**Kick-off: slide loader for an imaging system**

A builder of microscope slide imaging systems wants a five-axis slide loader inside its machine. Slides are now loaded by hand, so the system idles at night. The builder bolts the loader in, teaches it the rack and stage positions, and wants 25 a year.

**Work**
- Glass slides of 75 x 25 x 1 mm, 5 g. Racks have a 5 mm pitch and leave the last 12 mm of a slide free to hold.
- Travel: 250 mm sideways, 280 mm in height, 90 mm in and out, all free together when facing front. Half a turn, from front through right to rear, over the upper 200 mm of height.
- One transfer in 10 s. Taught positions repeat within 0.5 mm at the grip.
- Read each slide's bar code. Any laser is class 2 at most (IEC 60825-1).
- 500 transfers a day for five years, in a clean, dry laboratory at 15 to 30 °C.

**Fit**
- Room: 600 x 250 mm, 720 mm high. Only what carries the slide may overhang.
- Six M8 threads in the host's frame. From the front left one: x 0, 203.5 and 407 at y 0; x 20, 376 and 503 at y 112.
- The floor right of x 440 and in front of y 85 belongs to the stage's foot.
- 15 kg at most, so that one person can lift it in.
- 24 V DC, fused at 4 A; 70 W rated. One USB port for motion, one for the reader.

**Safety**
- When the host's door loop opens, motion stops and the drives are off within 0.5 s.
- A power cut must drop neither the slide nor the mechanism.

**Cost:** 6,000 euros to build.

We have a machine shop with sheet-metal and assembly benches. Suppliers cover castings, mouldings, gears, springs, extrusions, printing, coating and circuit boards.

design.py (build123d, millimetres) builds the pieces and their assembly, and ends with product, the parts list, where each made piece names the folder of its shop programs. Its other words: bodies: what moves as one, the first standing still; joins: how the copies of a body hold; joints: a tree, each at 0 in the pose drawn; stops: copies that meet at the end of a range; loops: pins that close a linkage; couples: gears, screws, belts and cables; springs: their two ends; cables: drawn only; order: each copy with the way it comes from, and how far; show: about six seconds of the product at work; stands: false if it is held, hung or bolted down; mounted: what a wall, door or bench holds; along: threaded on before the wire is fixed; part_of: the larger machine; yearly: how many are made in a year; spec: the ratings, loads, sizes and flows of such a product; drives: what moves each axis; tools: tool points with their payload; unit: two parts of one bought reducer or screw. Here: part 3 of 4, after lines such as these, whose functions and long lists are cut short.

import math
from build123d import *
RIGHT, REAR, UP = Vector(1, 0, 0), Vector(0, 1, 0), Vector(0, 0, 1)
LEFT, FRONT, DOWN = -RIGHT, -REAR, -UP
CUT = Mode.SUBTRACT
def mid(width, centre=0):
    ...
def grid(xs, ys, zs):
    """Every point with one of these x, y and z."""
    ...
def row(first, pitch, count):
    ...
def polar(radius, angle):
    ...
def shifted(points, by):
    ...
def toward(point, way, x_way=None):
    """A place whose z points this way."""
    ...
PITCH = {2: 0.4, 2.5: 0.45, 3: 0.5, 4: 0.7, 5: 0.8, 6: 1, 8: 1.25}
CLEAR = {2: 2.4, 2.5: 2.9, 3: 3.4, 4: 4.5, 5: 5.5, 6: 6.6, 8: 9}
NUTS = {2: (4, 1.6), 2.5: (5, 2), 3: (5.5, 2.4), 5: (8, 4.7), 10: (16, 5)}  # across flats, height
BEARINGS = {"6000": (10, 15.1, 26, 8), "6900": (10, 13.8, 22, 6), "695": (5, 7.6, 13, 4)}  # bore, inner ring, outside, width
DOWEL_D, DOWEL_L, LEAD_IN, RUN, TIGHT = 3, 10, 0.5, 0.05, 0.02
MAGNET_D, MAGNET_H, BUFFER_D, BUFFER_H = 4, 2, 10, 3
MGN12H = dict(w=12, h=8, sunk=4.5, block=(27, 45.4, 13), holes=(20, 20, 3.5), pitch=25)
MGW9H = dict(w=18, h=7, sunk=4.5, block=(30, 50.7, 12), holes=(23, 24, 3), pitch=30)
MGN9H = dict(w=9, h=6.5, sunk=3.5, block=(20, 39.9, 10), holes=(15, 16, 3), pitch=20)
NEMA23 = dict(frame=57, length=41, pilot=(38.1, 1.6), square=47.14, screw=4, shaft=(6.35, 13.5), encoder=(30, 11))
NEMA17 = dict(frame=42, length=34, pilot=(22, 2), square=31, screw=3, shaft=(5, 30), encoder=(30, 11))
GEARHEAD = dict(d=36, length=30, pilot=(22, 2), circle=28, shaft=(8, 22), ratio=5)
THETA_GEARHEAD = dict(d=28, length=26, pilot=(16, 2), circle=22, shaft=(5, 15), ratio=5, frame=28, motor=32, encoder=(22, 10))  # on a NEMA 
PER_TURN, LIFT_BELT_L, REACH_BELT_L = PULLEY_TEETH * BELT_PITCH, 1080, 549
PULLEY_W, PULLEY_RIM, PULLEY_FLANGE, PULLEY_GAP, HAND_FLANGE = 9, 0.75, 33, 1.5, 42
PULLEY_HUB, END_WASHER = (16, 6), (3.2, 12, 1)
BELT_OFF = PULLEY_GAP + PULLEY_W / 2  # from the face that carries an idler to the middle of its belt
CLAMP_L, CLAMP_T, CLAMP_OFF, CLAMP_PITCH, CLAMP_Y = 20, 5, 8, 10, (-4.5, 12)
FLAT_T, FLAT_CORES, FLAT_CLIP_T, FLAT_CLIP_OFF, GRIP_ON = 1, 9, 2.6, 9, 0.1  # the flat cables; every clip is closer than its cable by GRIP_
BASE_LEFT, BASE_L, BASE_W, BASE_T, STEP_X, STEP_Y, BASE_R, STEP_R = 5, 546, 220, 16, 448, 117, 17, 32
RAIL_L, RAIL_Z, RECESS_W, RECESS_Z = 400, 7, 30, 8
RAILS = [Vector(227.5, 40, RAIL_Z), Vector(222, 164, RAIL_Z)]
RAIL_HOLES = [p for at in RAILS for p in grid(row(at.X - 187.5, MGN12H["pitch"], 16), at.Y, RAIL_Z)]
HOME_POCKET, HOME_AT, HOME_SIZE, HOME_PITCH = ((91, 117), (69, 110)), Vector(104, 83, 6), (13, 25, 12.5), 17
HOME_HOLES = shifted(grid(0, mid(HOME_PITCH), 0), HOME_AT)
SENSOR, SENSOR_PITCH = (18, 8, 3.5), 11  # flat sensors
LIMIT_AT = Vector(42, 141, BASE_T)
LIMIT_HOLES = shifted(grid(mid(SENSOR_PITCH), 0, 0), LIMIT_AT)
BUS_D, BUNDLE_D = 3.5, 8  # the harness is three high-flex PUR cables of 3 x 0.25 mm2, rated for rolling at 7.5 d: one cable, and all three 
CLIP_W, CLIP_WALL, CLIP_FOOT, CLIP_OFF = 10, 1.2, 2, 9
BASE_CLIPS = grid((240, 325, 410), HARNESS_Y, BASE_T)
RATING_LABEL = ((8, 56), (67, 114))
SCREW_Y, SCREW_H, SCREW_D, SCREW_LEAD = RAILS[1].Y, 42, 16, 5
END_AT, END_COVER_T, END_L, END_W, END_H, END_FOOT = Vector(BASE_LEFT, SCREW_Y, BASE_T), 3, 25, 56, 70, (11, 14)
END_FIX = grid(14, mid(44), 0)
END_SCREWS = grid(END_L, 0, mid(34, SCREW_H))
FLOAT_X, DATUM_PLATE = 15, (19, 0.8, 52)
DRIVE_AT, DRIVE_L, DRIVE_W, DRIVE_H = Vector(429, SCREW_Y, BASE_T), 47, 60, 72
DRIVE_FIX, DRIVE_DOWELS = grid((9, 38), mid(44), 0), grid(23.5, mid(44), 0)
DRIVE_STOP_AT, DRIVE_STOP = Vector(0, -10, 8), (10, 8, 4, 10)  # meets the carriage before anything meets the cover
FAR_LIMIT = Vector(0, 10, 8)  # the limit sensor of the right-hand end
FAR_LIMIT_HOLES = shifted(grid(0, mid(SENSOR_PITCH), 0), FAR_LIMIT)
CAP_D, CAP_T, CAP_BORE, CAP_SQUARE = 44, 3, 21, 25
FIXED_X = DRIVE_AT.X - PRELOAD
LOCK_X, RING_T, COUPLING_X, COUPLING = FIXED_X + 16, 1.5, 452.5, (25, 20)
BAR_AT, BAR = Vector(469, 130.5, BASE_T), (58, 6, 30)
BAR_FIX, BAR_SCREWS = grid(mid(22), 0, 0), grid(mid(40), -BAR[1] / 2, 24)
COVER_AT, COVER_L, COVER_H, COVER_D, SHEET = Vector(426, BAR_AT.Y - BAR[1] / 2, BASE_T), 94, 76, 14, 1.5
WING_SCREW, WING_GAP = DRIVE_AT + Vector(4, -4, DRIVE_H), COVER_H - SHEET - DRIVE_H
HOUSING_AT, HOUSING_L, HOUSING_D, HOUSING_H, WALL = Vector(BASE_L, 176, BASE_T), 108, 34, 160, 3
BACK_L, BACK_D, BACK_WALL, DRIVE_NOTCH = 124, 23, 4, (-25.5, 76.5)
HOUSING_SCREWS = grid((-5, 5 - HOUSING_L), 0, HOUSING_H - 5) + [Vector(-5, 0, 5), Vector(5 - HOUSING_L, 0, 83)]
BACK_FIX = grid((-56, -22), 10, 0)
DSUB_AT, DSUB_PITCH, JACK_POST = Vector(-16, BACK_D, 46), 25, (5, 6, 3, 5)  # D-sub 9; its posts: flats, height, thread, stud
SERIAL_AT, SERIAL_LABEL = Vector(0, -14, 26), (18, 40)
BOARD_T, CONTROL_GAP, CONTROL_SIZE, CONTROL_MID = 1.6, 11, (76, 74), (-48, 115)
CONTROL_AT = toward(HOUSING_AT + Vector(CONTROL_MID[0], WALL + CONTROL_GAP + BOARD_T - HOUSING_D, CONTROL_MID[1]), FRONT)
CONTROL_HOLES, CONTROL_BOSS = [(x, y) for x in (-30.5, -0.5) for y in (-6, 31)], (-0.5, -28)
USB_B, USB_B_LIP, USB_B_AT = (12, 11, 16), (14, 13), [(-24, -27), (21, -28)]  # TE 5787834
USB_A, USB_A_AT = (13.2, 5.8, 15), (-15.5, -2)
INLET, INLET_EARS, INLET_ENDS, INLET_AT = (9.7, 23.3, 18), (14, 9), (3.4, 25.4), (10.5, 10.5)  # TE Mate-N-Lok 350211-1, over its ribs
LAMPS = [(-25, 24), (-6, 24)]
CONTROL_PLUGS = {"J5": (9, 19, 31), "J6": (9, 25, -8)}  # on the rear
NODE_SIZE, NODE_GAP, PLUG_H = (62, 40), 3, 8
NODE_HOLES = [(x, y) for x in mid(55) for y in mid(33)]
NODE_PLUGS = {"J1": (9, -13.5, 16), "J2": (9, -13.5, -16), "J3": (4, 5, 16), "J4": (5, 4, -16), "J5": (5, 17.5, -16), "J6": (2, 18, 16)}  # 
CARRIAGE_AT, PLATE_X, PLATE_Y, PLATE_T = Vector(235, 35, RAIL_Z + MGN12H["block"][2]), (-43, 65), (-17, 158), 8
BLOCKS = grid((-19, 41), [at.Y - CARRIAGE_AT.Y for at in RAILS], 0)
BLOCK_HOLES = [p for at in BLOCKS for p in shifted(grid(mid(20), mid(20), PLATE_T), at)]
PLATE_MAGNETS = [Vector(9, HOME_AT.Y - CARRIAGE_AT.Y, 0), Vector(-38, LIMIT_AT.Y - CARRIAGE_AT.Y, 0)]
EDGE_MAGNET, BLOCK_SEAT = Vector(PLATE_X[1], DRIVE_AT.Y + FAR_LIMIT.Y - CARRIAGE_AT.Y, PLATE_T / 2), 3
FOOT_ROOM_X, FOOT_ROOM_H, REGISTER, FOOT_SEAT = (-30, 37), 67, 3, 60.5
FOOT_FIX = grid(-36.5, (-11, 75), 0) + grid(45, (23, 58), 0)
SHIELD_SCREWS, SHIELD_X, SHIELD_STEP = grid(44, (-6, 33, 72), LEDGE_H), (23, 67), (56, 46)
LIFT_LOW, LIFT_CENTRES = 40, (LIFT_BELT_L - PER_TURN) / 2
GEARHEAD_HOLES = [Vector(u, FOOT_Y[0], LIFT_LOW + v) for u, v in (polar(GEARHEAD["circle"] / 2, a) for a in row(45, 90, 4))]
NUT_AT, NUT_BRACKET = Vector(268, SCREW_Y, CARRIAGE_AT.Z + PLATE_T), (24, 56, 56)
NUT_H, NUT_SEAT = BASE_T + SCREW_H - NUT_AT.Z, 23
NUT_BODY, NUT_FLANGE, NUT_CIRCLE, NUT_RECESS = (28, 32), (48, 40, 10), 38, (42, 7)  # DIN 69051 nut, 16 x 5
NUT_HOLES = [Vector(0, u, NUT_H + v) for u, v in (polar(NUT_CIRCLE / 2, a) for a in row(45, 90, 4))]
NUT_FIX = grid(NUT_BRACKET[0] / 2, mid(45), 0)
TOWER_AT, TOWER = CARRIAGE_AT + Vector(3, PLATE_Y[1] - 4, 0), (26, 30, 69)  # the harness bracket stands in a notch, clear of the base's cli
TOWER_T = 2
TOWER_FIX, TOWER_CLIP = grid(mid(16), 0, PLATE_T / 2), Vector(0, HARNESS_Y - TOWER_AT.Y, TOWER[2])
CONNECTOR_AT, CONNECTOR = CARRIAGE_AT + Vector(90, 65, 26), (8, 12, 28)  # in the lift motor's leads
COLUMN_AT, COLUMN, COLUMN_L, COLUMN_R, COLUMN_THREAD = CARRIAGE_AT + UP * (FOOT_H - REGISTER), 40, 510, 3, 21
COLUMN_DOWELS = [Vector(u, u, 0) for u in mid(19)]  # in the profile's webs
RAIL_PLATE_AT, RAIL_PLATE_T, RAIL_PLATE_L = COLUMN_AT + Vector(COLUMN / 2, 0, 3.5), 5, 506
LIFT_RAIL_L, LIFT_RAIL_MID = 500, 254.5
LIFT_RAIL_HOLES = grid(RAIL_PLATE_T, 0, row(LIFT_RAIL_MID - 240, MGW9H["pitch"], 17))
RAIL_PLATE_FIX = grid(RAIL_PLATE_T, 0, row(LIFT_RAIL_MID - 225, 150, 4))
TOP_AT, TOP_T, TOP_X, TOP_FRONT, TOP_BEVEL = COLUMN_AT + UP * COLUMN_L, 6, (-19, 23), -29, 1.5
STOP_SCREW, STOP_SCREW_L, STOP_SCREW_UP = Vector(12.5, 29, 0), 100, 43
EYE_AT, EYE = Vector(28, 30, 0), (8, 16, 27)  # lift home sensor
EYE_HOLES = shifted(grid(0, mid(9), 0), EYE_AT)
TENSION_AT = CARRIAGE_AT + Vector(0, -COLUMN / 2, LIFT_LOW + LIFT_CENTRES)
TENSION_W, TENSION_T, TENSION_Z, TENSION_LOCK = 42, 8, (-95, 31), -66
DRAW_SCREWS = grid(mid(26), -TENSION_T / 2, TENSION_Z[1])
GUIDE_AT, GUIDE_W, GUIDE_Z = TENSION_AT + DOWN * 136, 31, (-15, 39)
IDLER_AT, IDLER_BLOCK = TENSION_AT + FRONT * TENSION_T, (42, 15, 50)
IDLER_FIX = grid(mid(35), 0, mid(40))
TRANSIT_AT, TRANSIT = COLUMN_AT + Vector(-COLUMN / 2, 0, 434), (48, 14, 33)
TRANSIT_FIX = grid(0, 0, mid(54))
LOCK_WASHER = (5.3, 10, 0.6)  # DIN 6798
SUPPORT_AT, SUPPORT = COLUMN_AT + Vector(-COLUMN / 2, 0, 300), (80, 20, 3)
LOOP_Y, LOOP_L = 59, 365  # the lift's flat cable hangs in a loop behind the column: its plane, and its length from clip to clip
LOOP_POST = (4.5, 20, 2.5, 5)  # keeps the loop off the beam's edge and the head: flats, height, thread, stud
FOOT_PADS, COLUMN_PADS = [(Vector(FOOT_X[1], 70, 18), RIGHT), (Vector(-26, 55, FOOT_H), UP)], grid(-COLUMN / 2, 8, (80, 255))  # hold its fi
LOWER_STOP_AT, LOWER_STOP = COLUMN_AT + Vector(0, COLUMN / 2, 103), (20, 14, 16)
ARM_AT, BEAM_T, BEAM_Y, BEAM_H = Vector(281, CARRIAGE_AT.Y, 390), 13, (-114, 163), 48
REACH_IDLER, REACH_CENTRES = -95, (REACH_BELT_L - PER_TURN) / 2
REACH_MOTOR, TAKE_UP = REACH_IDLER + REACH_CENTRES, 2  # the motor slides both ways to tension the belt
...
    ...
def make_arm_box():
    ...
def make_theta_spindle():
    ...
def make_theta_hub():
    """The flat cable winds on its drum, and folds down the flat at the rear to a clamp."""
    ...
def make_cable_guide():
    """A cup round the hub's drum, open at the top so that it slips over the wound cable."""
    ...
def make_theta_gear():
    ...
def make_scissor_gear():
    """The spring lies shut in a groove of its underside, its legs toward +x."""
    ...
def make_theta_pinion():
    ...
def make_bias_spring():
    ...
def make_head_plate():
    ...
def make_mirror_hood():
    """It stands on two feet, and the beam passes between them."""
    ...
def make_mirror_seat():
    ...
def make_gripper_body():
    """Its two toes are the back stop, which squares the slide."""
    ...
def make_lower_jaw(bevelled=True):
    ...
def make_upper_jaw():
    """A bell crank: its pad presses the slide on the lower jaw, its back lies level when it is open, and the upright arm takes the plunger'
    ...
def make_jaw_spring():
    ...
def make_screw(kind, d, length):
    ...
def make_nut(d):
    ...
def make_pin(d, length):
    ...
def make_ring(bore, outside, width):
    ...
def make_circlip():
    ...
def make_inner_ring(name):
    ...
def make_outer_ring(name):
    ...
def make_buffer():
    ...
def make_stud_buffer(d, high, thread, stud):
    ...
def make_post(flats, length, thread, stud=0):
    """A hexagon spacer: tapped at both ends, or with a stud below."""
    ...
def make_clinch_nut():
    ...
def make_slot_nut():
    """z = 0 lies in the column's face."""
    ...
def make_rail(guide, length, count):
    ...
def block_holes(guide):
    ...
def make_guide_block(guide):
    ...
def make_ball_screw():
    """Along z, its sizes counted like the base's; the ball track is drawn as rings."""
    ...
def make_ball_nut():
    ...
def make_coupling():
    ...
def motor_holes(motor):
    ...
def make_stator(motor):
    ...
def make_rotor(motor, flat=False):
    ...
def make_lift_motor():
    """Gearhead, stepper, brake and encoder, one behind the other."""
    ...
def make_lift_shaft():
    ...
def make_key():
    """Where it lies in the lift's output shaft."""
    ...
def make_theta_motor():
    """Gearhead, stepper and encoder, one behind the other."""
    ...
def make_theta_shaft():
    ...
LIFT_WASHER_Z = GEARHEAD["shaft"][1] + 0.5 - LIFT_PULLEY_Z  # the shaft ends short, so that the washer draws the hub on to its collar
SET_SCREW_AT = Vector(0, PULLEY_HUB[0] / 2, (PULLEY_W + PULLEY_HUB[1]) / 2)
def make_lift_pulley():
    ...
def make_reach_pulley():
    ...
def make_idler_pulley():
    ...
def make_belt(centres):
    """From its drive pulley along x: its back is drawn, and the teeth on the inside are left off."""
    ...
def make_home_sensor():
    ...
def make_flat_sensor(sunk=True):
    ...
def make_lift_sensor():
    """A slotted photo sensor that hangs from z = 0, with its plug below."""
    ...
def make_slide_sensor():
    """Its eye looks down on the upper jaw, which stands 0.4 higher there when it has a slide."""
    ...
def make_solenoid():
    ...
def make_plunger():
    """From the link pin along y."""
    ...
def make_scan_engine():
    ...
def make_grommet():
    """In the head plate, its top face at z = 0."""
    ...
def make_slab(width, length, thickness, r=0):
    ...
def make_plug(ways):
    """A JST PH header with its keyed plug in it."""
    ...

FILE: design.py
def make_usb_socket(size, tongue, lip=None):
    width, high, depth = size
    with BuildPart() as part:
        block(mid(width), mid(high), (0, depth), 0.8)
        if lip:
            block(mid(lip[0]), mid(lip[1]), (depth - 2.5, depth - 2), 1.2)
        block(mid(width - 2.6 if high > 8 else width - 0.7), mid(high - 2.6 if high > 8 else high - 0.7), (depth - 8.5, depth), 0.5, mode=CUT)
        block(mid(tongue[0]), mid(tongue[1], tongue[2]), (0, depth - 0.6))
    return part.part


def make_inlet():
    width, length, high = INLET
    with BuildPart() as part:
        block(mid(width), mid(length), (0, high), 1.2)
        block(mid(INLET_ENDS[0], -0.7), mid(INLET_ENDS[1]), (0, high - 2))
        block(mid(INLET_EARS[0]), mid(INLET_EARS[1]), (high / 2, high - 2), 1.2)
        drill(grid(-0.7, row(-7.62, 5.08, 4), high), UP, 3.8, 10)
    return part.part


def make_dsub_socket():
    with BuildPart() as part:
        block(mid(31), mid(12.5), (0, 1), 1)
        block(mid(19), mid(11), (-9, 0), 2.2)
        block(mid(16.4), mid(8), (1, 7), 2.2)
        drill(grid(mid(DSUB_PITCH), 0, 1), UP, 3.1, 1)
    return part.part


def make_dsub_plug():
    """Its ears seat on the jack posts."""
    seat_z = 1 + JACK_POST[1]
    with BuildPart() as part:
        block(mid(18.2), mid(9.8), (1.5, seat_z), 2.5)
        block(mid(31), mid(15), (seat_z, seat_z + 6), 2)
        block(mid(18), (-18, 7.5), (seat_z, 22), 2)
        block(mid(16.5), mid(8.1), (1, seat_z), 2.2, mode=CUT)
        drill(grid(mid(DSUB_PITCH), 0, seat_z + 6), UP, 3.2, 6)
    return part.part


def make_cable_clip(d, off):
    """A P-clip that grips a cable along x; its screw stands beside it."""
    centre = (0, d / 2 + CLIP_WALL)
    with BuildPart() as part:
        disc("x", mid(CLIP_W), d + 2 * CLIP_WALL, centre)
        block(mid(CLIP_W), (0, off + 4.5), (0, CLIP_FOOT))
        disc("x", mid(CLIP_W), d - 2 * GRIP_ON, centre, CUT)
        drill([REAR * off], DOWN, CLEAR[3], CLIP_FOOT)
    return part.part


def make_flat_clip():
    """Grips a flat cable along x; its screw stands beside it."""
    with BuildPart() as part:
        block(mid(6), (-5.6, FLAT_CLIP_OFF + 3), (0, FLAT_CLIP_T), 0.5, "x")
        block(mid(6), mid(9.6), mid(FLAT_T - 2 * GRIP_ON, FLAT_CLIP_T / 2), mode=CUT)
        drill([REAR * FLAT_CLIP_OFF], DOWN, CLEAR[2.5], FLAT_CLIP_T)
    return part.part


# ================================================================ where things stand
SCREW_AXIS = Vector(0, SCREW_Y, BASE_T + SCREW_H)
TRAVERSE_MOTOR_AT = toward(SCREW_AXIS + RIGHT * (DRIVE_AT.X + DRIVE_L), LEFT)
LIFT_MOTOR_AT = toward(CARRIAGE_AT + Vector(0, PLATE_Y[0], LIFT_LOW), FRONT)
LIFT_PULLEY = Vector(CARRIAGE_AT.X, LIFT_BELT_Y, CARRIAGE_AT.Z + LIFT_LOW)
LIFT_RAIL_AT = RAIL_PLATE_AT + Vector(RAIL_PLATE_T, 0, LIFT_RAIL_MID)
LIFT_BLOCK_AT = Vector(LIFT_RAIL_AT.X, ARM_AT.Y, SADDLE_AT.Z + LIFT_BLOCK_Z)
REACH_MOTOR_AT = toward(ARM_AT + Vector(-BEAM_T, REACH_MOTOR, 0), RIGHT)
REACH_PULLEY = ARM_AT + Vector(BELT_OFF, REACH_MOTOR, 0)
IDLERS = [toward(IDLER_AT, FRONT), toward(ARM_AT + REAR * REACH_IDLER, RIGHT)]
LIFT_CLAMP_AT = toward(BELT_ARM_AT + LEFT * BELT_ARM_L, RIGHT, UP)
REACH_CLAMP_AT = toward(THETA_AT + REACH_CLAMP, DOWN, REAR)
MOTOR_PLATE_AT, GEAR_AT = THETA_AT + UP * PILLAR_H, THETA_AT + UP * CASE_H
THETA_MOTOR_AT = toward(MOTOR_PLATE_AT + Vector(0, GEAR_CENTRES, MOTOR_PLATE_T), DOWN)
PINION_AT = on(THETA_MOTOR_AT, 0, 0, THETA_GEARHEAD["shaft"][1])
SCISSOR_AT = Pos(GEAR_AT + UP * GEAR_FACE) * Rot(0, 0, SCISSOR_TURN)
BIAS_AT = SCISSOR_AT * Pos(0, 0, BIAS["wire"] / 2)
HUB_AT = THETA_AT + UP * HUB_Z
HUB_END = HUB_AT + DOWN * HUB_SPIGOT[1]
PAD_AT = Pos(PIVOT_AT + Vector(0, PAD_TOE, GRIP_LOW)) * Rot(PAD_TILT, 0, 0) * Pos(0, PAD[1] / 2)
HOOD_AT = HEAD_AT + Vector(HEAD_X, NOSE_Y, 0)
HOOD_IN, HOOD_UP = (Vector(0, *polar(1, a - HOOD_LEAN)) for a in (0, 90))
SEAT_AT = toward(HOOD_AT + HOOD_UP * SEAT_UP + HOOD_IN * THIN, LEFT, HOOD_UP)
MIRROR_IN = Vector(0, *polar(1, -HOOD_LEAN - SEAT_ANGLE))
MIRROR_AT = toward(on(SEAT_AT, SEAT_L / 2, SEAT_TOE + SEAT_L / 2 * math.tan(math.radians(SEAT_ANGLE))), MIRROR_IN)
DSUB = toward(HOUSING_AT + DSUB_AT, REAR, UP)
BOARD_UNDER = Rot(180, 0, 0)
PLUGS = {(axis, ref): (ways, place * Pos(x, y, BOARD_T)) for axis, place in NODES.items() for ref, (ways, x, y) in NODE_PLUGS.items()}
PLUGS |= {("controller", ref): (ways, CONTROL_AT * Pos(x, y) * BOARD_UNDER) for ref, (ways, x, y) in CONTROL_PLUGS.items()}
PLUGS |= {("head", ref): (ways, HEAD_BOARD_AT * Pos(x, y) * BOARD_UNDER) for ref, (ways, x, y) in HEAD_PLUGS.items()}
SLOT_NUTS = [toward(p, way, UP) for way, points in (
    (RIGHT, shifted(RAIL_PLATE_FIX, RAIL_PLATE_AT + LEFT * RAIL_PLATE_T)), (FRONT, [GUIDE_AT, TENSION_AT + UP * TENSION_LOCK]),
    (LEFT, [SUPPORT_AT] + shifted(TRANSIT_FIX, TRANSIT_AT)), (REAR, [LOWER_STOP_AT])) for p in points]
DOWELS = [*[toward(p + DOWN * DOWEL_L / 2, UP) for p in shifted(DRIVE_DOWELS, DRIVE_AT)],
          toward(GUIDE_AT + Vector(0, -TENSION_T / 2, GUIDE_Z[1] - 4), UP),
          *[toward(p + DOWN * DOWEL_L / 2, UP) for p in shifted(SADDLE_DOWELS, SADDLE_AT)],
          toward(SADDLE_AT + GUARD_DOWEL + UP * (GUARD_T - DOWEL_L), UP),
          *[toward(p + LEFT * DOWEL_L / 2, RIGHT) for p in shifted(CASE_DOWELS, THETA_AT)],
          *[toward(p + UP * (MOTOR_PLATE_T - DOWEL_L), UP) for p in shifted(PILLAR_DOWELS, MOTOR_PLATE_AT)],
          *[toward(p + DOWN * DOWEL_L / 2, UP) for p in shifted(COLUMN_DOWELS, COLUMN_AT)], toward(HUB_AT + Vector(*HUB_DOWEL, -DOWEL_L / 2), UP)]
MAGNETS = [*shifted(PLATE_MAGNETS, CARRIAGE_AT), GEAR_AT + Vector(PIN_R, 0, GEAR_HUB[1]), toward(THETA_AT + REACH_MAGNET, RIGHT), toward(CARRIAGE_AT + EDGE_MAGNET, LEFT)]
BRACKET_SEATS = [SUPPORT_AT + LEFT * SUPPORT[2]] + shifted(TRANSIT_FIX, TRANSIT_AT + LEFT * SHEET)
LOOP_CLIPS = [toward(SUPPORT_AT + Vector(-SUPPORT[2], LOOP_Y, 0), LEFT, DOWN), toward(ARM_AT + Vector(-BEAM_T - LOOP_POST[1], LOOP_Y, 0), LEFT, UP)]
FLAT_CLIPS = [toward(SADDLE_AT + FLAT_AT, DOWN, REAR), toward(THETA_AT + MAST_AT, UP, FRONT), toward(THETA_AT + BOX_CLIP, FRONT, LEFT), toward(HEAD_AT + HEAD_CLIP, RIGHT, FRONT),
              toward(HUB_AT + HUB_CLIP, REAR, DOWN), *LOOP_CLIPS]
CABLE_PADS = [SADDLE_AT + CABLE_PAD_AT, *[toward(CARRIAGE_AT + p, way, REAR.cross(way)) for p, way in FOOT_PADS], *[toward(COLUMN_AT + p, LEFT) for p in COLUMN_PADS]]
RAIL_SEAT = UP * (MGN12H["h"] - MGN12H["sunk"])

# Screws: the standard, the link they ride on, the way their heads look, and where the heads bear.
SCREWS = {
    "Base rail screw": ("ISO4762 M3x8", "frame", UP, shifted(RAIL_HOLES, RAIL_SEAT)),
    "Home sensor screw": ("ISO4762 M3x12", "frame", UP, shifted(HOME_HOLES, UP * 7)),
    "Limit sensor screw": ("ISO10642 M3x8", "frame", UP, shifted(LIMIT_HOLES, UP * SENSOR[2])),
    "Far limit screw": ("ISO10642 M3x8", "frame", LEFT, shifted(FAR_LIMIT_HOLES, DRIVE_AT + LEFT * SENSOR[2])),
    "End block screw": ("ISO4762 M5x20", "frame", DOWN, shifted(END_FIX, END_AT + DOWN * 10)),
    "End cover screw": ("ISO4762 M3x20", "frame", RIGHT, shifted(END_SCREWS, END_AT + LEFT * 5)),
    "Drive block screw": ("ISO4762 M5x20", "frame", DOWN, shifted(DRIVE_FIX, DRIVE_AT + DOWN * 10)),
    "Bearing cap screw": ("ISO4762 M3x10", "frame", LEFT, shifted(grid(FIXED_X - CAP_T, mid(CAP_SQUARE), mid(CAP_SQUARE)), SCREW_AXIS)),
    "Traverse motor screw": ("ISO4762 M4x12", "frame", RIGHT, [on(TRAVERSE_MOTOR_AT, p.X, p.Y, -5) for p in motor_holes(NEMA23)]),
    "Cover bar screw": ("ISO4762 M3x16", "frame", DOWN, shifted(BAR_FIX, BAR_AT + DOWN * 10)),
    "Lower cover screw": ("ISO7380 M3x6", "frame", FRONT, shifted(BAR_SCREWS, BAR_AT + FRONT * SHEET)),
    "Cover wing screw": ("ISO7380 M3x8", "frame", UP, [WING_SCREW + UP * (WING_GAP + SHEET)]),
    "Housing foot screw": ("ISO4762 M4x16", "frame", DOWN, shifted(BACK_FIX, HOUSING_AT + DOWN * 8)),
    "Housing screw": ("ISO4762 M3x25", "frame", REAR, shifted(HOUSING_SCREWS, HOUSING_AT + REAR * (BACK_D - 4))),
    "Panel screw": ("ISO7380 M3x8", "frame", FRONT, [HOUSING_AT + panel(*at) for at in CONTROL_HOLES]),
    "Controller screw": ("ISO7380 M3x6", "frame", REAR, [on(CONTROL_AT, *at) for at in CONTROL_HOLES + [CONTROL_BOSS]]),
    "Harness plug screw": ("ISO4762 M3x10", "frame", REAR, [on(DSUB, x, 0, 7 + JACK_POST[1]) for x in mid(DSUB_PITCH)]),
    "Base clip screw": ("ISO7380 M3x8", "frame", UP, shifted(BASE_CLIPS, Vector(0, CLIP_OFF, CLIP_FOOT))),
    "Traverse board screw": ("ISO4762 M2.5x8", "frame", FRONT, [on(NODES["traverse"], *at, BOARD_T) for at in NODE_HOLES]),
    "Carriage screw": ("ISO4762 M3x6", "carriage", UP, shifted(BLOCK_HOLES, CARRIAGE_AT + DOWN * (PLATE_T - BLOCK_SEAT))),
    "Nut bracket screw": ("ISO4762 M4x30", "carriage", UP, shifted(NUT_FIX, NUT_AT + UP * NUT_SEAT)),
    "Ball nut screw": ("ISO4762 M5x20", "carriage", LEFT, shifted(NUT_HOLES, NUT_AT + LEFT * NUT_FLANGE[2])),
    "Foot screw": ("ISO4762 M5x60", "carriage", UP, shifted(FOOT_FIX, CARRIAGE_AT + UP * FOOT_SEAT)),
    "Column screw": ("ISO4762 M8x25", "carriage", DOWN, [CARRIAGE_AT + UP * FOOT_ROOM_H]),
    "Gearhead screw": ("ISO7380 M3x12", "carriage", FRONT, shifted(GEARHEAD_HOLES, CARRIAGE_AT)),
    "Shield screw": ("ISO7380 M3x8", "carriage", UP, shifted(SHIELD_SCREWS, CARRIAGE_AT + UP * SHEET)),
    "Lift board screw": ("ISO4762 M2.5x8", "carriage", RIGHT, [on(NODES["lift"], *at, BOARD_T) for at in NODE_HOLES]),
    "Harness bracket screw": ("ISO7380 M3x8", "carriage", REAR, shifted(TOWER_FIX, TOWER_AT + REAR * TOWER_T)),
    "Carriage clip screw": ("ISO7380 M3x8", "carriage", UP, [TOWER_AT + TOWER_CLIP + Vector(0, CLIP_OFF, CLIP_FOOT)]),
    "Rail plate screw": ("ISO10642 M5x16", "carriage", RIGHT, shifted(RAIL_PLATE_FIX, RAIL_PLATE_AT)),
    "Lift rail screw": ("ISO4762 M3x8", "carriage", RIGHT, shifted(LIFT_RAIL_HOLES, RAIL_PLATE_AT + RIGHT * (MGW9H["h"] - MGW9H["sunk"]))),
    "Tension screw": ("ISO10642 M5x16", "carriage", FRONT, shifted([GUIDE_AT, TENSION_AT + UP * TENSION_LOCK], FRONT * TENSION_T)),
    "Draw screw": ("ISO10642 M3x25", "carriage", UP, shifted(grid([p.X for p in DRAW_SCREWS], -(COLUMN + TENSION_T) / 2, TOP_T), TOP_AT)),
    "Column cap screw": ("ISO10642 M8x20", "carriage", UP, [TOP_AT + UP * TOP_T]),
    "Lift sensor screw": ("ISO10642 M3x10", "carriage", UP, shifted(EYE_HOLES, TOP_AT + UP * TOP_T)),
    "Stop screw": (f"ISO4762 M5x{STOP_SCREW_L}", "carriage", UP, [TOP_AT + STOP_SCREW + UP * STOP_SCREW_UP]),
    "Idler block screw": ("ISO4762 M2.5x16", "carriage", FRONT, shifted(IDLER_FIX, IDLER_AT + FRONT * (IDLER_BLOCK[1] - 2.7))),
    "Bracket screw": ("ISO7380 M5x12", "carriage", LEFT, shifted(BRACKET_SEATS, LEFT * LOCK_WASHER[2])),
    "Lower stop screw": ("ISO4762 M5x16", "carriage", REAR, [LOWER_STOP_AT + REAR * (LOWER_STOP[1] - 5.5)]),
    "Loop clip screw": ("ISO7380 M2.5x6", "carriage", LEFT, [on(LOOP_CLIPS[0], 0, FLAT_CLIP_OFF, FLAT_CLIP_T)]),
    "Pulley end screw": ("ISO7380 M3x8", "lift pulley", FRONT, [LIFT_PULLEY + FRONT * (LIFT_WASHER_Z + END_WASHER[2])]),
    "Lift block screw": ("ISO4762 M3x8", "arm", RIGHT, shifted(LIFT_BLOCK_HOLES, SADDLE_AT + LEFT * 3.5)),
    "Saddle screw": ("ISO4762 M4x50", "arm", DOWN, shifted(SADDLE_FIX, SADDLE_AT + DOWN * (BEAM_H - 5))),
    "Reach rail screw": ("ISO4762 M3x8", "arm", RIGHT, shifted(REACH_RAIL_HOLES, ARM_AT + RIGHT * (MGN9H["h"] - MGN9H["sunk"]))),
    "Reach motor screw": ("ISO4762 M3x12", "arm", RIGHT, shifted(REACH_MOTOR_HOLES, ARM_AT + LEFT * 4.5)),
    "Stop lug screw": ("ISO4762 M3x12", "arm", RIGHT, shifted(LUG_FIX, SADDLE_AT + LUG_AT + RIGHT * (SADDLE_T - 3.5))),
    "Flag screw": ("ISO7380 M2.5x6", "arm", LEFT, shifted(FLAG_FIX, SADDLE_AT + FLAG_AT + LEFT * THIN)),
    "Flex block screw": ("ISO4762 M3x12", "arm", RIGHT, shifted(FLEX_BLOCK_FIX, SADDLE_AT + FLEX_BLOCK_AT + RIGHT * FLEX_SEAT)),
    "Flex bracket screw": ("ISO7380 M3x8", "arm", UP, shifted(BRACKET_FIX, SADDLE_AT + BRACKET_AT + UP * SHEET)),
    "Guard screw": ("ISO7380 M3x8", "arm", UP, [SADDLE_AT + GUARD_SCREW + UP * GUARD_T]),
    "Reach sensor screw": ("ISO7380 M3x8", "arm", UP, shifted(grid(mid(SENSOR_PITCH), 0, GUARD_T), SADDLE_AT + GUARD_SENSOR)),
    "Reach home screw": ("ISO10642 M3x8", "arm", RIGHT, shifted(REACH_HOME_HOLES, SADDLE_AT + RIGHT * SENSOR[2])),
    "Belt arm screw": ("ISO4762 M3x16", "arm", RIGHT, shifted(BELT_ARM_FIX, BELT_ARM_AT + RIGHT * (BEAM_T - 3.5))),
    "Arm clip screw": ("ISO7380 M2.5x6", "arm", LEFT, [on(LOOP_CLIPS[1], 0, FLAT_CLIP_OFF, FLAT_CLIP_T)]),
    "Saddle clip screw": ("ISO7380 M2.5x6", "arm", DOWN, [on(FLAT_CLIPS[0], 0, FLAT_CLIP_OFF, FLAT_CLIP_T)]),
    "Lift clamp screw": ("ISO4762 M3x10", "arm", LEFT, [on(LIFT_CLAMP_AT, x, CLAMP_OFF, -CLAMP_T) for x in mid(CLAMP_PITCH)]),
    "Reach board screw": ("ISO4762 M2.5x8", "arm", LEFT, [on(NODES["reach"], *at, BOARD_T) for at in NODE_HOLES]),
    "Reach set screw": ("ISO4026 M3x6", "reach pulley", UP, [REACH_PULLEY + Vector(SET_SCREW_AT.Z, 0, SET_SCREW_AT.Y)]),
    "Slider screw": ("ISO4762 M3x6", "slider", RIGHT, shifted(REACH_BLOCK_HOLES, THETA_AT + RIGHT * (SLIDER_X[0] + SLIDER_SEAT - SLIDER_X[1]))),
    "Mast clip screw": ("ISO7380 M2.5x6", "slider", UP, [on(FLAT_CLIPS[1], 0, FLAT_CLIP_OFF, FLAT_CLIP_T)]),
    "Box clip screw": ("ISO7380 M2.5x8", "slider", REAR, [on(FLAT_CLIPS[2], 0, FLAT_CLIP_OFF, -THIN)]),
    "Reach clamp screw": ("ISO4762 M3x10", "slider", UP, [on(REACH_CLAMP_AT, x, CLAMP_OFF, -CLAMP_T) for x in mid(CLAMP_PITCH)]),
    "Theta housing screw": ("ISO4762 M4x45", "slider", RIGHT, shifted(CASE_FIX, THETA_AT + RIGHT * (CASE_X[1] - 7))),
    "Theta sensor screw": ("ISO10642 M3x8", "slider", UP, shifted(grid(0, mid(SENSOR_PITCH), SENSOR[2]), THETA_AT + THETA_SENSOR)),
    "Theta motor screw": ("ISO4762 M2.5x8", "slider", DOWN, shifted(THETA_MOTOR_HOLES, MOTOR_PLATE_AT)),
    "Motor plate screw": ("ISO4762 M3x10", "slider", UP, [MOTOR_PLATE_AT + PILLAR_SCREWS[1] + UP * MOTOR_PLATE_T]),
    "Frame screw": ("ISO10642 M3x10", "slider", FRONT, shifted(FRAME_FIX, THETA_AT)),
    "Theta board screw": ("ISO4762 M2.5x8", "slider", REAR, [on(NODES["theta"], *at, BOARD_T) for at in NODE_HOLES]),
    "Box front screw": ("ISO7380 M3x6", "slider", FRONT, shifted(BOX_FRONT_SCREWS, THETA_AT + FRONT * THIN)),
    "Box top screw": ("ISO7380 M3x6", "slider", UP, shifted(BOX_TOP_SCREWS, THETA_AT + UP * THIN)),
    "Box side screw": ("ISO7380 M3x6", "slider", RIGHT, [THETA_AT + BOX_SIDE_SCREW + RIGHT * THIN]),
    "Cable guide screw": ("ISO7380 M3x8", "slider", DOWN, shifted(SHROUD_FIX, THETA_AT + DOWN * SHROUD_EAR[0])),

    "Gear set screw": ("ISO4026 M3x6", "head", FRONT, [GEAR_AT + Vector(0, -SPINDLE_FLAT - 6, GEAR_HUB[1] / 2 + 0.25)]),
    "Spindle end screw": ("ISO7380 M3x8", "head", DOWN, [HUB_END + DOWN * END_WASHER[2]]),
    "Hub clip screw": ("ISO7380 M2.5x6", "head", REAR, [on(FLAT_CLIPS[4], 0, FLAT_CLIP_OFF, FLAT_CLIP_T)]),
    "Hub screw": ("ISO4762 M3x12", "head", DOWN, [HEAD_AT + Vector(x, y, RISE - HEAD_T + 2.5) for x, y in HUB_HOLES]),
    "Hood screw": ("ISO4762 M2x8", "head", DOWN, shifted(HOOD_FIX, HEAD_AT + DOWN * (HEAD_T - 2.2))),
    "Scanner screw": ("ISO4762 M2.5x8", "head", DOWN, shifted(SCANNER_FIX, HEAD_AT + DOWN * (HEAD_T - 2.7))),
    "Gripper screw": ("ISO10642 M3x10", "head", UP, shifted(GRIP_FIX, PIVOT_AT + UP * HEAD_T)),
    "Solenoid screw": ("ISO4762 M3x6", "head", DOWN, shifted(COIL_FIX, COIL_AT + DOWN * COIL_EARS[2])),
    "Head clip screw": ("ISO7380 M2.5x6", "head", RIGHT, [on(FLAT_CLIPS[3], 0, FLAT_CLIP_OFF, FLAT_CLIP_T)]),
    "Lower jaw screw": ("ISO4762 M2x5", "head", DOWN, shifted(LOWER_JAW_FIX, PIVOT_AT + DOWN * LOWER_JAW_T)),
    "Slide sensor screw": ("ISO4762 M2x8", "head", FRONT, shifted(PEEP_FIX, PIVOT_AT + FRONT * 4)),
    "Head board screw": ("ISO7380 M2.5x6", "head", UP, [on(HEAD_BOARD_AT, *at, BOARD_T) for at in HEAD_BOARD_HOLES]),
}


def copies(piece, places):
    return [(place if isinstance(place, Location) else Pos(place)) * piece for place in places]


def screws(name):
    standard, _, way, points = SCREWS[name]
    kind, size = standard.split(" M")
    return copies(make_screw(kind, *map(float, size.split("x"))), [toward(p, way) for p in points])


def plugs(ways):
    return copies(make_plug(ways), [place for n, place in PLUGS.values() if n == ways])


def along_screw(x):
    return toward(SCREW_AXIS + RIGHT * x, RIGHT)


FIXED_BEARINGS = [along_screw(x) for x in row(FIXED_X, BEARINGS["6000"][3], 2)]
IDLER_BEARINGS = [place * Pos(0, 0, PULLEY_GAP + z) for place in IDLERS for z in (0, PULLEY_W - BEARINGS["695"][3])]
THETA_BEARINGS = [THETA_AT + UP * z for z in (CASE_LIP, CASE_H - BEARINGS["6900"][3])]

if __name__ == "__main__":
    assembly = Compound(children=[
        Location() * make_base(),  # Base-1
        *copies(make_rail(MGN12H, RAIL_L, 16), RAILS),  # Base rail
        *copies(make_guide_block(MGN12H), shifted(BLOCKS, CARRIAGE_AT + DOWN * MGN12H["block"][2])),  # Base guide block
        Pos(HOME_AT) * make_home_sensor(),  # Traverse home sensor-1
        *copies(make_flat_sensor(), [LIMIT_AT, toward(DRIVE_AT + FAR_LIMIT, LEFT)]),  # Traverse limit sensor
        Pos(*[sum(span) / 2 for span in RATING_LABEL], BASE_T) * make_slab(*[b - a for a, b in RATING_LABEL], 0.2, 2),  # Rating label-1
        Pos(END_AT) * make_end_block(),  # End block-1
        Pos(END_AT) * make_end_cover(),  # End cover-1
        Pos(END_AT + Vector((END_L + END_COVER_T) / 2, -END_W / 2, 43.5)) * make_datum_plate(),  # Datum plate-1
        Pos(DRIVE_AT) * make_drive_block(),  # Drive block-1
        along_screw(FIXED_X - CAP_T) * make_bearing_cap(),  # Bearing cap-1
        along_screw(0) * make_ball_screw(),  # Ball screw-1
        Pos(NUT_AT + UP * NUT_H) * make_ball_nut(),  # Ball nut-1
        along_screw(FLOAT_X) * make_inner_ring("6000"),  # Floating inner ring-1
        along_screw(FLOAT_X) * make_outer_ring("6000"),  # Floating outer ring-1
        along_screw(FLOAT_X - 1.05) * make_circlip(),  # Circlip-1
        *copies(make_inner_ring("6000"), FIXED_BEARINGS),  # Fixed inner ring
        *copies(make_outer_ring("6000"), FIXED_BEARINGS),  # Fixed outer ring
        along_screw(LOCK_X) * make_ring(10.1, 14, RING_T),  # Lock spacer-1
        *copies(make_nut(10), [along_screw(LOCK_X + RING_T), GEAR_AT + UP * GEAR_TOP]),  # Locknut
        along_screw(COUPLING_X) * make_coupling(),  # Coupling-1
        TRAVERSE_MOTOR_AT * make_stator(NEMA23),  # Traverse motor-1
        TRAVERSE_MOTOR_AT * make_rotor(NEMA23),  # Traverse rotor-1
        *copies(make_buffer(), [toward(END_AT + Vector(END_L, 21, 8), LEFT), toward(LOWER_STOP_AT + Vector(2, LOWER_STOP[1] - 5.5, LOWER_STOP[2] / 2), DOWN),
                                toward(SADDLE_AT + LUG_AT + Vector(COLUMN_AT.X + STOP_SCREW.X - SADDLE_AT.X + SADDLE_T, 0, LUG[2] / 2), DOWN)]),  # Buffer
        toward(DRIVE_AT + DRIVE_STOP_AT, LEFT) * make_stud_buffer(*DRIVE_STOP),  # Traverse stop-1
        Pos(BAR_AT) * make_cover_bar(),  # Cover bar-1
        Pos(COVER_AT) * make_lower_cover(),  # Lower cover-1
        Pos(WING_SCREW) * make_ring(3.2, 6, WING_GAP),  # Cover spacer-1
        Pos(HOUSING_AT) * make_connector_housing(),  # Connector housing-1
        Pos(HOUSING_AT) * make_housing_back(),  # Housing back-1
        toward(HOUSING_AT + SERIAL_AT, RIGHT) * make_slab(*SERIAL_LABEL, 0.2, 2),  # Serial label-1
        CONTROL_AT * make_controller_board(),  # Controller board-1
        *copies(make_post(5.5, CONTROL_GAP, 3), [CONTROL_AT * Pos(*at, BOARD_T) for at in CONTROL_HOLES]),  # Controller spacer
        *copies(make_usb_socket(USB_B, (5.5, 3.2, 0), USB_B_LIP), [CONTROL_AT * Pos(*at, BOARD_T) for at in USB_B_AT]),  # USB B socket
        CONTROL_AT * Pos(*USB_A_AT, BOARD_T) * make_usb_socket(USB_A, (11, 1.8, 1.2)),  # USB A socket-1
        CONTROL_AT * Pos(*INLET_AT, BOARD_T) * make_inlet(),  # Power inlet-1
        *copies(make_pin(3, CONTROL_GAP + WALL + 1), [CONTROL_AT * Pos(*at, BOARD_T) for at in LAMPS]),  # Lamp
        DSUB * make_dsub_socket(),  # Harness socket-1
        *copies(make_post(*JACK_POST), [DSUB * Pos(x, 0, 1) for x in mid(DSUB_PITCH)]),  # Jack post
        DSUB * make_dsub_plug(),  # Harness plug-1
        *copies(make_cable_clip(BUNDLE_D, CLIP_OFF), BASE_CLIPS + [TOWER_AT + TOWER_CLIP]),  # Cable clip
        *copies(make_axis_board(), NODES.values()),  # Axis board
        *copies(make_ring(2.7, 4.5, NODE_GAP), [place * Pos(*at, -NODE_GAP) for place in NODES.values() for at in NODE_HOLES]),  # Board spacer
        *plugs(9),  # Plug 9-way
        *plugs(5),  # Plug 5-way
        *plugs(4),  # Plug 4-way
        *plugs(3),  # Plug 3-way
        *plugs(2),  # Plug 2-way
        Pos(CARRIAGE_AT) * make_carriage_plate(),  # Carriage plate-1
        *copies(make_pin(MAGNET_D, MAGNET_H), MAGNETS),  # Magnet
        Pos(NUT_AT) * make_nut_bracket(),  # Nut bracket-1
        Pos(TOWER_AT) * make_harness_bracket(),  # Harness bracket-1
        Pos(TOWER_AT + TOWER_CLIP + Vector(0, CLIP_OFF, -TOWER_T - NUTS[3][1])) * make_nut(3),  # Clip nut-1
        Pos(CARRIAGE_AT) * make_column_foot(),  # Column foot-1
        Pos(CARRIAGE_AT) * make_carriage_shield(),  # Carriage shield-1
        LIFT_MOTOR_AT * make_lift_motor(),  # Lift motor-1
        LIFT_MOTOR_AT * make_lift_shaft(),  # Lift output shaft-1
        *copies(make_key(), [LIFT_MOTOR_AT, toward(THETA_AT + UP * (SHANK_END + GEARHEAD["shaft"][1]), DOWN)]),  # Key
        toward(LIFT_PULLEY, FRONT) * make_lift_pulley(),  # Lift pulley-1
        *copies(make_ring(*END_WASHER), [toward(LIFT_PULLEY + FRONT * LIFT_WASHER_Z, FRONT), toward(HUB_END, DOWN)]),  # End washer
        Pos(CONNECTOR_AT) * make_slab(*CONNECTOR, 1),  # Motor connector-1
        toward(LIFT_PULLEY, FRONT, UP) * make_belt(LIFT_CENTRES),  # Lift belt-1
        Pos(COLUMN_AT) * make_column(),  # Column-1
        *copies(make_slot_nut(), SLOT_NUTS),  # Slot nut
        Pos(RAIL_PLATE_AT) * make_rail_plate(),  # Rail plate-1
        toward(LIFT_RAIL_AT, RIGHT, UP) * make_rail(MGW9H, LIFT_RAIL_L, len(LIFT_RAIL_HOLES)),  # Lift rail-1
        toward(LIFT_BLOCK_AT, RIGHT, UP) * make_guide_block(MGW9H),  # Lift guide block-1
        Pos(TOP_AT) * make_column_cap(),  # Column cap-1
        Pos(TOP_AT + STOP_SCREW + DOWN * NUTS[5][1]) * make_nut(5),  # Stop nut-1
        Pos(TOP_AT + EYE_AT) * make_lift_sensor(),  # Lift home sensor-1
        Pos(TENSION_AT) * make_tension_plate(),  # Tension plate-1
        Pos(GUIDE_AT) * make_tension_guide(),  # Tension guide-1
        Pos(IDLER_AT) * make_idler_block(),  # Idler block-1
        *copies(make_idler_axle(), IDLERS),  # Idler axle
        *copies(make_ring(5.1, 7.5, PULLEY_GAP), IDLERS),  # Idler spacer
        *copies(make_ring(5.1, 7.5, 1), [place * Pos(0, 0, BELT_OFF - 0.5) for place in IDLERS]),  # Idler shim
        *copies(make_idler_pulley(), [place * Pos(0, 0, BELT_OFF) for place in IDLERS]),  # Idler pulley
        *copies(make_inner_ring("695"), IDLER_BEARINGS),  # Idler inner ring
        *copies(make_outer_ring("695"), IDLER_BEARINGS),  # Idler outer ring
        Pos(TRANSIT_AT) * make_transit_bracket(),  # Transit bracket-1
        toward(TRANSIT_AT + Vector(SHEET - TRANSIT[0], 0, -5), RIGHT) * make_clinch_nut(),  # Transit nut-1
        Pos(SUPPORT_AT) * make_cable_support(),  # Cable support-1
        *copies(make_ring(*LOCK_WASHER), [toward(p, LEFT) for p in BRACKET_SEATS]),  # Lock washer
        LOOP_CLIPS[1] * Pos(0, FLAT_CLIP_OFF, -LOOP_POST[1]) * make_post(*LOOP_POST),  # Loop post-1
        Pos(LOWER_STOP_AT) * make_lower_stop(),  # Lower stop-1
        *copies(make_pin(DOWEL_D, DOWEL_L), DOWELS),  # Dowel
        Pos(ARM_AT) * make_arm_beam(),  # Arm beam-1
        Pos(SADDLE_AT) * make_saddle(),  # Saddle-1
        Pos(SADDLE_AT + LUG_AT) * make_stop_lug(),  # Stop lug-1
        Pos(SADDLE_AT + FLAG_AT) * make_lift_flag(),  # Lift flag-1
        Pos(SADDLE_AT + FLEX_BLOCK_AT) * make_flex_block(),  # Flex block-1
        *copies(make_flat_clip(), FLAT_CLIPS),  # Flat cable clip
        FLAT_CLIPS[2] * Pos(0, FLAT_CLIP_OFF, FLAT_CLIP_T) * make_nut(2.5),  # Box clip nut-1
        Pos(SADDLE_AT + BRACKET_AT) * make_flex_bracket(),  # Flex bracket-1
        *copies(make_slab(*CABLE_PAD, 1), CABLE_PADS),  # Cable pad
        Pos(SADDLE_AT + REAR * REACH_IDLER) * make_pulley_guard(),  # Pulley guard-1
        Pos(SADDLE_AT + GUARD_SENSOR + DOWN * SENSOR[2]) * make_flat_sensor(False),  # Reach limit sensor-1
        toward(SADDLE_AT + REACH_HOME, RIGHT) * make_flat_sensor(),  # Reach home sensor-1
        *copies(make_nut(3), shifted(grid(mid(SENSOR_PITCH), 0, -SENSOR[2] - NUTS[3][1]), SADDLE_AT + GUARD_SENSOR)),  # Sensor nut
        Pos(BELT_ARM_AT) * make_belt_arm(),  # Belt arm-1
        *copies(make_belt_clamp(), [LIFT_CLAMP_AT, REACH_CLAMP_AT]),  # Belt clamp
        toward(ARM_AT + REAR * REACH_RAIL_MID, RIGHT) * make_rail(MGN9H, REACH_RAIL_L, len(REACH_RAIL_HOLES)),  # Reach rail-1
        toward(Vector(ARM_AT.X, THETA_AT.Y + REACH_BLOCK_Y, ARM_AT.Z), RIGHT) * make_guide_block(MGN9H),  # Reach guide block-1
        *copies(make_pin(DOWEL_D, 2 * REACH_STOP[1]), [toward(ARM_AT + p + LEFT * REACH_STOP[1], RIGHT) for p in REACH_STOPS]),  # Reach stop pin
        *copies(make_ring(DOWEL_D - 0.1, *REACH_STOP), [toward(ARM_AT + p, RIGHT) for p in REACH_STOPS]),  # Reach stop
        REACH_MOTOR_AT * make_stator(NEMA17),  # Reach motor-1
        REACH_MOTOR_AT * make_rotor(NEMA17, flat=True),  # Reach rotor-1
        toward(REACH_PULLEY, RIGHT) * make_reach_pulley(),  # Reach pulley-1
        toward(REACH_PULLEY, RIGHT, FRONT) * make_belt(REACH_CENTRES),  # Reach belt-1
        Pos(THETA_AT) * make_slider(),  # Slider-1
        Pos(THETA_AT) * make_theta_housing(),  # Theta housing-1
        *copies(make_inner_ring("6900"), THETA_BEARINGS),  # Theta inner ring
        *copies(make_outer_ring("6900"), THETA_BEARINGS),  # Theta outer ring
        Pos(THETA_BEARINGS[1] + DOWN * SLEEVE_L) * make_bearing_spacer(),  # Bearing spacer-1
        Pos(THETA_BEARINGS[1] + DOWN * SLEEVE_L) * make_ring(10.1, SPINDLE_COLLAR[0], SLEEVE_L),  # Spindle sleeve-1
        Pos(THETA_BEARINGS[1] + DOWN * WAVE_WASHER[2]) * make_ring(*WAVE_WASHER),  # Wave washer-1
        toward(THETA_AT + THETA_SENSOR, UP, REAR) * make_flat_sensor(),  # Theta home sensor-1
        Pos(MOTOR_PLATE_AT) * make_motor_plate(),  # Motor plate-1
        THETA_MOTOR_AT * make_theta_motor(),  # Theta motor-1
        THETA_MOTOR_AT * make_theta_shaft(),  # Theta rotor-1
        Pos(PINION_AT) * make_theta_pinion(),  # Theta pinion-1
        Pos(MOTOR_PLATE_AT + PILLAR_SCREWS[0] + UP * MOTOR_PLATE_T) * make_post(5.5, FRAME_H - PILLAR_H - MOTOR_PLATE_T, 3, 10),  # Box post-1
        Pos(THETA_AT) * make_box_frame(),  # Box frame-1
        Pos(THETA_AT) * make_arm_box(),  # Arm box-1
        Pos(THETA_AT) * make_theta_spindle(),  # Theta spindle-1
        Pos(GEAR_AT) * make_theta_gear(),  # Theta gear-1
        BIAS_AT * make_bias_spring(),  # Bias spring-1
        SCISSOR_AT * make_scissor_gear(),  # Scissor gear-1
        Pos(GEAR_AT + Vector(0, PIN_R, GEAR_FACE + BIAS["wire"] - STOP_PIN[1])) * make_pin(*STOP_PIN),  # Theta stop pin-1
        Pos(HUB_AT) * make_theta_hub(),  # Theta hub-1
        Pos(THETA_AT) * make_cable_guide(),  # Cable guide-1
        Pos(HEAD_AT) * make_head_plate(),  # Head plate-1
        Pos(HOOD_AT) * make_mirror_hood(),  # Mirror hood-1
        *copies(make_nut(2), shifted(HOOD_FIX, HEAD_AT + UP * THIN)),  # Hood nut
        *copies(make_mirror_seat(), [SEAT_AT * Pos(0, 0, z) for z in mid(20)]),  # Mirror seat
        MIRROR_AT * make_slab(*MIRROR),  # Mirror-1
        Pos(HEAD_AT + RIGHT * HEAD_X) * make_scan_engine(),  # Laser scan engine-1
        *copies(make_grommet(), shifted(LEAD_HOLES, HEAD_AT)),  # Grommet
        Pos(HEAD_AT + Vector(HEAD_X - 2.5, SCANNER_Y[0] + 16, SCANNER_H)) * make_slab(29, 30, 0.2, 1.5),  # Laser label-1
        HEAD_BOARD_AT * make_head_board(),  # Head board-1
        *copies(make_post(4.5, HEAD_BOARD_UP, 2.5, 5), [HEAD_BOARD_AT * Pos(*at, -HEAD_BOARD_UP) for at in HEAD_BOARD_HOLES]),  # Head board post
        Pos(PIVOT_AT) * make_gripper_body(),  # Gripper body-1
        Pos(PIVOT_AT) * make_lower_jaw(),  # Lower jaw-1
        Pos(PIVOT_AT) * make_upper_jaw(),  # Upper jaw-1
        PAD_AT * make_slab(*PAD),  # Jaw pad-1
        toward(PIVOT_AT + LEFT * GRIP_W / 2, RIGHT) * make_pin(PIN_D, GRIP_W),  # Pivot pin-1
        toward(PIVOT_AT + Vector(-PLUNGER_D / 2, 0, CRANK), RIGHT) * make_pin(PIN_D, PLUNGER_D),  # Link pin-1
        Pos(COIL_AT) * make_solenoid(),  # Gripper solenoid-1
        Pos(PIVOT_AT + UP * CRANK) * make_plunger(),  # Solenoid plunger-1

        toward(COIL_AT, FRONT) * make_jaw_spring(),  # Jaw spring-1
        Pos(PIVOT_AT + Vector(0, GRIP_Y[0], PEEP_FIX[0].Z)) * make_slide_sensor(),  # Slide sensor-1
        *screws("Base rail screw"),  # Base rail screw
        *screws("Home sensor screw"),  # Home sensor screw
        *screws("Limit sensor screw"),  # Limit sensor screw
        *screws("Far limit screw"),  # Far limit screw
        *screws("End block screw"),  # End block screw
        *screws("End cover screw"),  # End cover screw
        *screws("Drive block screw"),  # Drive block screw
        *screws("Bearing cap screw"),  # Bearing cap screw
        *screws("Traverse motor screw"),  # Traverse motor screw
        *screws("Cover bar screw"),  # Cover bar screw
        *screws("Lower cover screw"),  # Lower cover screw
        *screws("Cover wing screw"),  # Cover wing screw
        *screws("Housing foot screw"),  # Housing foot screw
        *screws("Housing screw"),  # Housing screw
        *screws("Panel screw"),  # Panel screw
        *screws("Controller screw"),  # Controller screw
        *screws("Harness plug screw"),  # Harness plug screw
        *screws("Base clip screw"),  # Base clip screw
        *screws("Traverse board screw"),  # Traverse board screw
        *screws("Carriage screw"),  # Carriage screw
        *screws("Nut bracket screw"),  # Nut bracket screw
        *screws("Ball nut screw"),  # Ball nut screw
        *screws("Foot screw"),  # Foot screw
        *screws("Column screw"),  # Column screw
        *screws("Gearhead screw"),  # Gearhead screw
        *screws("Shield screw"),  # Shield screw
        *screws("Lift board screw"),  # Lift board screw
        *screws("Harness bracket screw"),  # Harness bracket screw
        *screws("Carriage clip screw"),  # Carriage clip screw
        *screws("Rail plate screw"),  # Rail plate screw
        *screws("Lift rail screw"),  # Lift rail screw
        *screws("Tension screw"),  # Tension screw
        *screws("Draw screw"),  # Draw screw
        *screws("Column cap screw"),  # Column cap screw
        *screws("Lift sensor screw"),  # Lift sensor screw
        *screws("Stop screw"),  # Stop screw
        *screws("Idler block screw"),  # Idler block screw
        *screws("Bracket screw"),  # Bracket screw
        *screws("Lower stop screw"),  # Lower stop screw
        *screws("Loop clip screw"),  # Loop clip screw
        *screws("Pulley end screw"),  # Pulley end screw
        *screws("Lift block screw"),  # Lift block screw
        *screws("Saddle screw"),  # Saddle screw
        *screws("Reach rail screw"),  # Reach rail screw
        *screws("Reach motor screw"),  # Reach motor screw
        *screws("Stop lug screw"),  # Stop lug screw
        *screws("Flag screw"),  # Flag screw
        *screws("Flex block screw"),  # Flex block screw
        *screws("Flex bracket screw"),  # Flex bracket screw
        *screws("Guard screw"),  # Guard screw
        *screws("Reach sensor screw"),  # Reach sensor screw
        *screws("Reach home screw"),  # Reach home screw
        *screws("Belt arm screw"),  # Belt arm screw
        *screws("Arm clip screw"),  # Arm clip screw
        *screws("Saddle clip screw"),  # Saddle clip screw
        *screws("Lift clamp screw"),  # Lift clamp screw
        *screws("Reach board screw"),  # Reach board screw
        *screws("Reach set screw"),  # Reach set screw
        *screws("Slider screw"),  # Slider screw
        *screws("Mast clip screw"),  # Mast clip screw
        *screws("Box clip screw"),  # Box clip screw
        *screws("Reach clamp screw"),  # Reach clamp screw
        *screws("Theta housing screw"),  # Theta housing screw
        *screws("Theta sensor screw"),  # Theta sensor screw
        *screws("Theta motor screw"),  # Theta motor screw
        *screws("Motor plate screw"),  # Motor plate screw
        *screws("Frame screw"),  # Frame screw
        *screws("Theta board screw"),  # Theta board screw
        *screws("Box front screw"),  # Box front screw
        *screws("Box top screw"),  # Box top screw
        *screws("Box side screw"),  # Box side screw
        *screws("Cable guide screw"),  # Cable guide screw
        *screws("Gear set screw"),  # Gear set screw
        *screws("Spindle end screw"),  # Spindle end screw
        *screws("Hub clip screw"),  # Hub clip screw
        *screws("Hub screw"),  # Hub screw
        *screws("Hood screw"),  # Hood screw
        *screws("Scanner screw"),  # Scanner screw
        *screws("Gripper screw"),  # Gripper screw
        *screws("Solenoid screw"),  # Solenoid screw
        *screws("Head clip screw"),  # Head clip screw
        *screws("Lower jaw screw"),  # Lower jaw screw
        *screws("Slide sensor screw"),  # Slide sensor screw
        *screws("Head board screw"),  # Head board screw
    ])


# ================================================================ the product
def each(name, numbers=1):
    """Copies of a piece by name: the first so many, or those with these numbers."""
    if name in SCREWS and numbers == 1:
        numbers = len(SCREWS[name][3])
    return [f"{name}-{k}" for k in (range(1, numbers + 1) if isinstance(numbers, int) else numbers)]


def first(names):
    return [f"{name}-1" for name in names.split(", ")]


def plug(board, ref):
    ways = PLUGS[board, ref][0]
    return f"Plug {ways}-way-{[key for key, (n, _) in PLUGS.items() if n == ways].index((board, ref)) + 1}"


def plugs_of(board):
    return [plug(*key) for key in PLUGS if key[0] == board]


def node(axis):
    """An axis board, its spacers and its plugs."""
    k = list(NODES).index(axis)
    return [f"Axis board-{k + 1}"], each("Board spacer", row(4 * k + 1, 1, 4)), plugs_of(axis)


def made(name, material, finish, **more):
    return {name: {"folder": name.lower().replace(" ", "_"), "material": material, "finish": finish, **more}}


def bought(names, what, finish, grams, **more):
    return {name: {"bought": what, "finish": finish, "grams": g, **more} for name, g in zip(names.split(", "), grams if isinstance(grams, tuple) else (grams,))}


def threads(points, way, d, depth, male=False, pitch=None):
    return [{"male": male, "d": d, "pitch": pitch or PITCH[d], "from": list(p), "to": list(p - way * depth)} for p in points]


def guide_threads(guide):
    return threads(block_holes(guide), UP, 3, guide["holes"][2])


ALLOY, SHEET_ALLOY, BLACK, ANODISED, STEEL = "aluminium 6061-T6", "aluminium 5052-H32", "#232326 paint", "#232326 anodised aluminium", "stainless steel"
ALLOY_BLACK = ("End block, End cover, Drive block, Bearing cap, Cover bar, Connector housing, Housing back, Carriage plate, Column foot, Nut bracket, Rail plate, "
                "Column cap, Tension plate, Tension guide, Idler block, Lower stop, Arm beam, Saddle, Stop lug, Flex block, Belt arm, Belt clamp, Slider, Theta housing, "
                "Motor plate, Box frame, Theta hub, Head plate, Gripper body")
SHEET_ANODISED = "Cable support, Flex bracket, Pulley guard, Lift flag"
SHEET_PAINTED = "Lower cover, Carriage shield, Arm box"
BALL_SCREW = "ball screw 16 x 5 C7 with flanged nut, ends machined"
TRAVERSE_MOTOR = "stepper motor NEMA 23 x 41, 0.55 N m, 1.5 A, with encoder, its shaft cut to 13.5"
LIFT_MOTOR = "stepper motor NEMA 17 x 40, 0.45 N m, 1.2 A, with planetary gearhead 5:1, keyed shaft, 24 V spring brake 0.25 N m that closes in 20 ms, and encoder"
REACH_MOTOR_NAME = "stepper motor NEMA 17 x 34, 0.28 N m, 0.8 A, with encoder, shaft 30 long"
THETA_MOTOR = "stepper motor NEMA 11 x 32, 0.06 N m, 0.6 A, with planetary gearhead 5:1, backlash 15 arcmin, and encoder with index"
SOLENOID = "pull solenoid 0630 with fixing ears, 29 ohm, 24 V 20 W at 10 % duty, 12 N at 2 mm cold and 8 N hot; 2 W without limit, holding 10 N"

pieces = {
    **made("Base", ALLOY, "#c9c39b anodised aluminium"),
    **{k: v for name in ALLOY_BLACK.split(", ") for k, v in made(name, ALLOY, ANODISED).items()},
    **{k: v for name in SHEET_ANODISED.split(", ") for k, v in made(name, SHEET_ALLOY, ANODISED).items()},
    **{k: v for name in SHEET_PAINTED.split(", ") for k, v in made(name, SHEET_ALLOY, BLACK).items()},
    **made("Column", "aluminium 6063-T6", "#8d8f86 anodised aluminium"),
    **made("Harness bracket", "steel DC01", BLACK),
    **made("Transit bracket", "steel DC01", "#9c1c18 paint"),
    **{k: v for name in ("Datum plate", "Mirror hood", "Lower jaw") for k, v in made(name, "stainless steel 304", STEEL).items()},
    **{k: v for name in ("Idler axle", "Theta spindle", "Scissor gear", "Upper jaw") for k, v in made(name, "stainless steel 303", STEEL).items()},
    **made("Mirror seat", SHEET_ALLOY, "aluminium"),
    **made("Bearing spacer", ALLOY, "aluminium"),
    **made("Theta gear", "aluminium 7075-T6", "aluminium"),
    **made("Theta pinion", "brass C360", "brass"),
    **made("Cable guide", "PA12", "black plastic"),
    **made("Jaw spring", "spring steel", "steel"),
    **made("Bias spring", "spring steel", "steel"),
    **{k: v for name in ("Controller board", "Axis board", "Head board") for k, v in made(name, "FR4", "#2c4a2a plastic").items()},
    **bought("Base rail, Base guide block", "profile rail MGN12 x 400 with two blocks MGN12H", STEEL, (260, 54)),
    **bought("Lift rail, Lift guide block", "profile rail MGW9 x 500 with block MGW9H", STEEL, (455, 57)),
    **bought("Reach rail, Reach guide block", f"profile rail MGN9 x {REACH_RAIL_L} with block MGN9H", STEEL, (55, 26)),
    **bought("Ball screw, Ball nut", BALL_SCREW, STEEL, (600, 170)),
    **bought("Traverse motor, Traverse rotor", TRAVERSE_MOTOR, "blackened steel", (360, 110)),
    **bought("Lift motor, Lift output shaft", LIFT_MOTOR, "blackened steel", (620, 50)),
    **bought("Reach motor, Reach rotor", REACH_MOTOR_NAME, "blackened steel", (190, 51)),
    **bought("Theta motor, Theta rotor", THETA_MOTOR, "blackened steel", (195, 25)),
    **bought("Gripper solenoid, Solenoid plunger", SOLENOID, "zinc steel", (28, 8)),
    **bought("Laser scan engine", "laser barcode scan engine, class 2, 5 V 0.5 W", "black plastic", 30),
    **bought("Grommet", "polyurethane grommet 4 x 6 for a 6 mm wall", "black rubber", 0.2, material="TPU", flexible=True),
    **bought("Lock washer", "serrated lock washer DIN 6798 A 5.3", STEEL, 0.2),
    **bought("Coupling", "bellows clamp coupling 25 x 20, bores 8 and 6.35, 2 N m", "aluminium", 20),
    **bought("Lift pulley", "timing pulley AT3, 27 teeth, with hub, bore 8 with keyway, flanges 42", "aluminium", 26),
    **bought("Key", "parallel key DIN 6885 A 2 x 2 x 14", "steel", 0.4),
    **bought("End washer", "wide washer 3.2 x 12 x 1", STEEL, 0.8),
    **bought("Reach pulley", "timing pulley AT3, 27 teeth, with hub, bore 5", "aluminium", 16, threads=threads([SET_SCREW_AT], REAR, 3, 5.5)),
    **bought("Idler pulley", "idler pulley AT3, 27 teeth, bore 13", "aluminium", 10),
    **bought("Lift belt", f"toothed belt AT3 x 6 x {LIFT_BELT_L}, 3 mm pitch, endless polyurethane with steel cords, 190 N allowed", "#9a9c82 plastic", 15, material="TPU", flexible=True),
    **bought("Reach belt", f"toothed belt AT3 x 6 x {REACH_BELT_L}, 3 mm pitch, endless polyurethane with steel cords, 190 N allowed", "#9a9c82 plastic", 8, material="TPU", flexible=True),
    **bought("Wave washer", "bearing preload wave spring for a 22 bore, 2.8 free, 60 N at 1.6", "steel", 1, material="spring steel"),
    **bought("Jaw pad", "self-adhesive polyurethane pad 6 x 4 x 0.5, 60 Shore A", "black rubber", 0.02, material="TPU"),
    **bought("Cable pad", "double-sided adhesive foam pad 18 x 20 x 1", "#c9c26a plastic", 0.1, material="foam"),
    **bought("Traverse home sensor", "Hall home switch 5 V, block type", "black plastic", 6),
    **bought("Traverse limit sensor", "Hall limit switch 5 V, flat type", "black plastic", 2),
    **bought("Theta home sensor", "Hall home switch 5 V, flat type, lead 60 long", "black plastic", 2),
    **bought("Reach home sensor", "Hall home switch 5 V, flat type, lead 120 long", "black plastic", 2),
    **bought("Reach limit sensor", "reflective photo limit switch 5 V, red light, 20 mm range on white", "black plastic", 2),
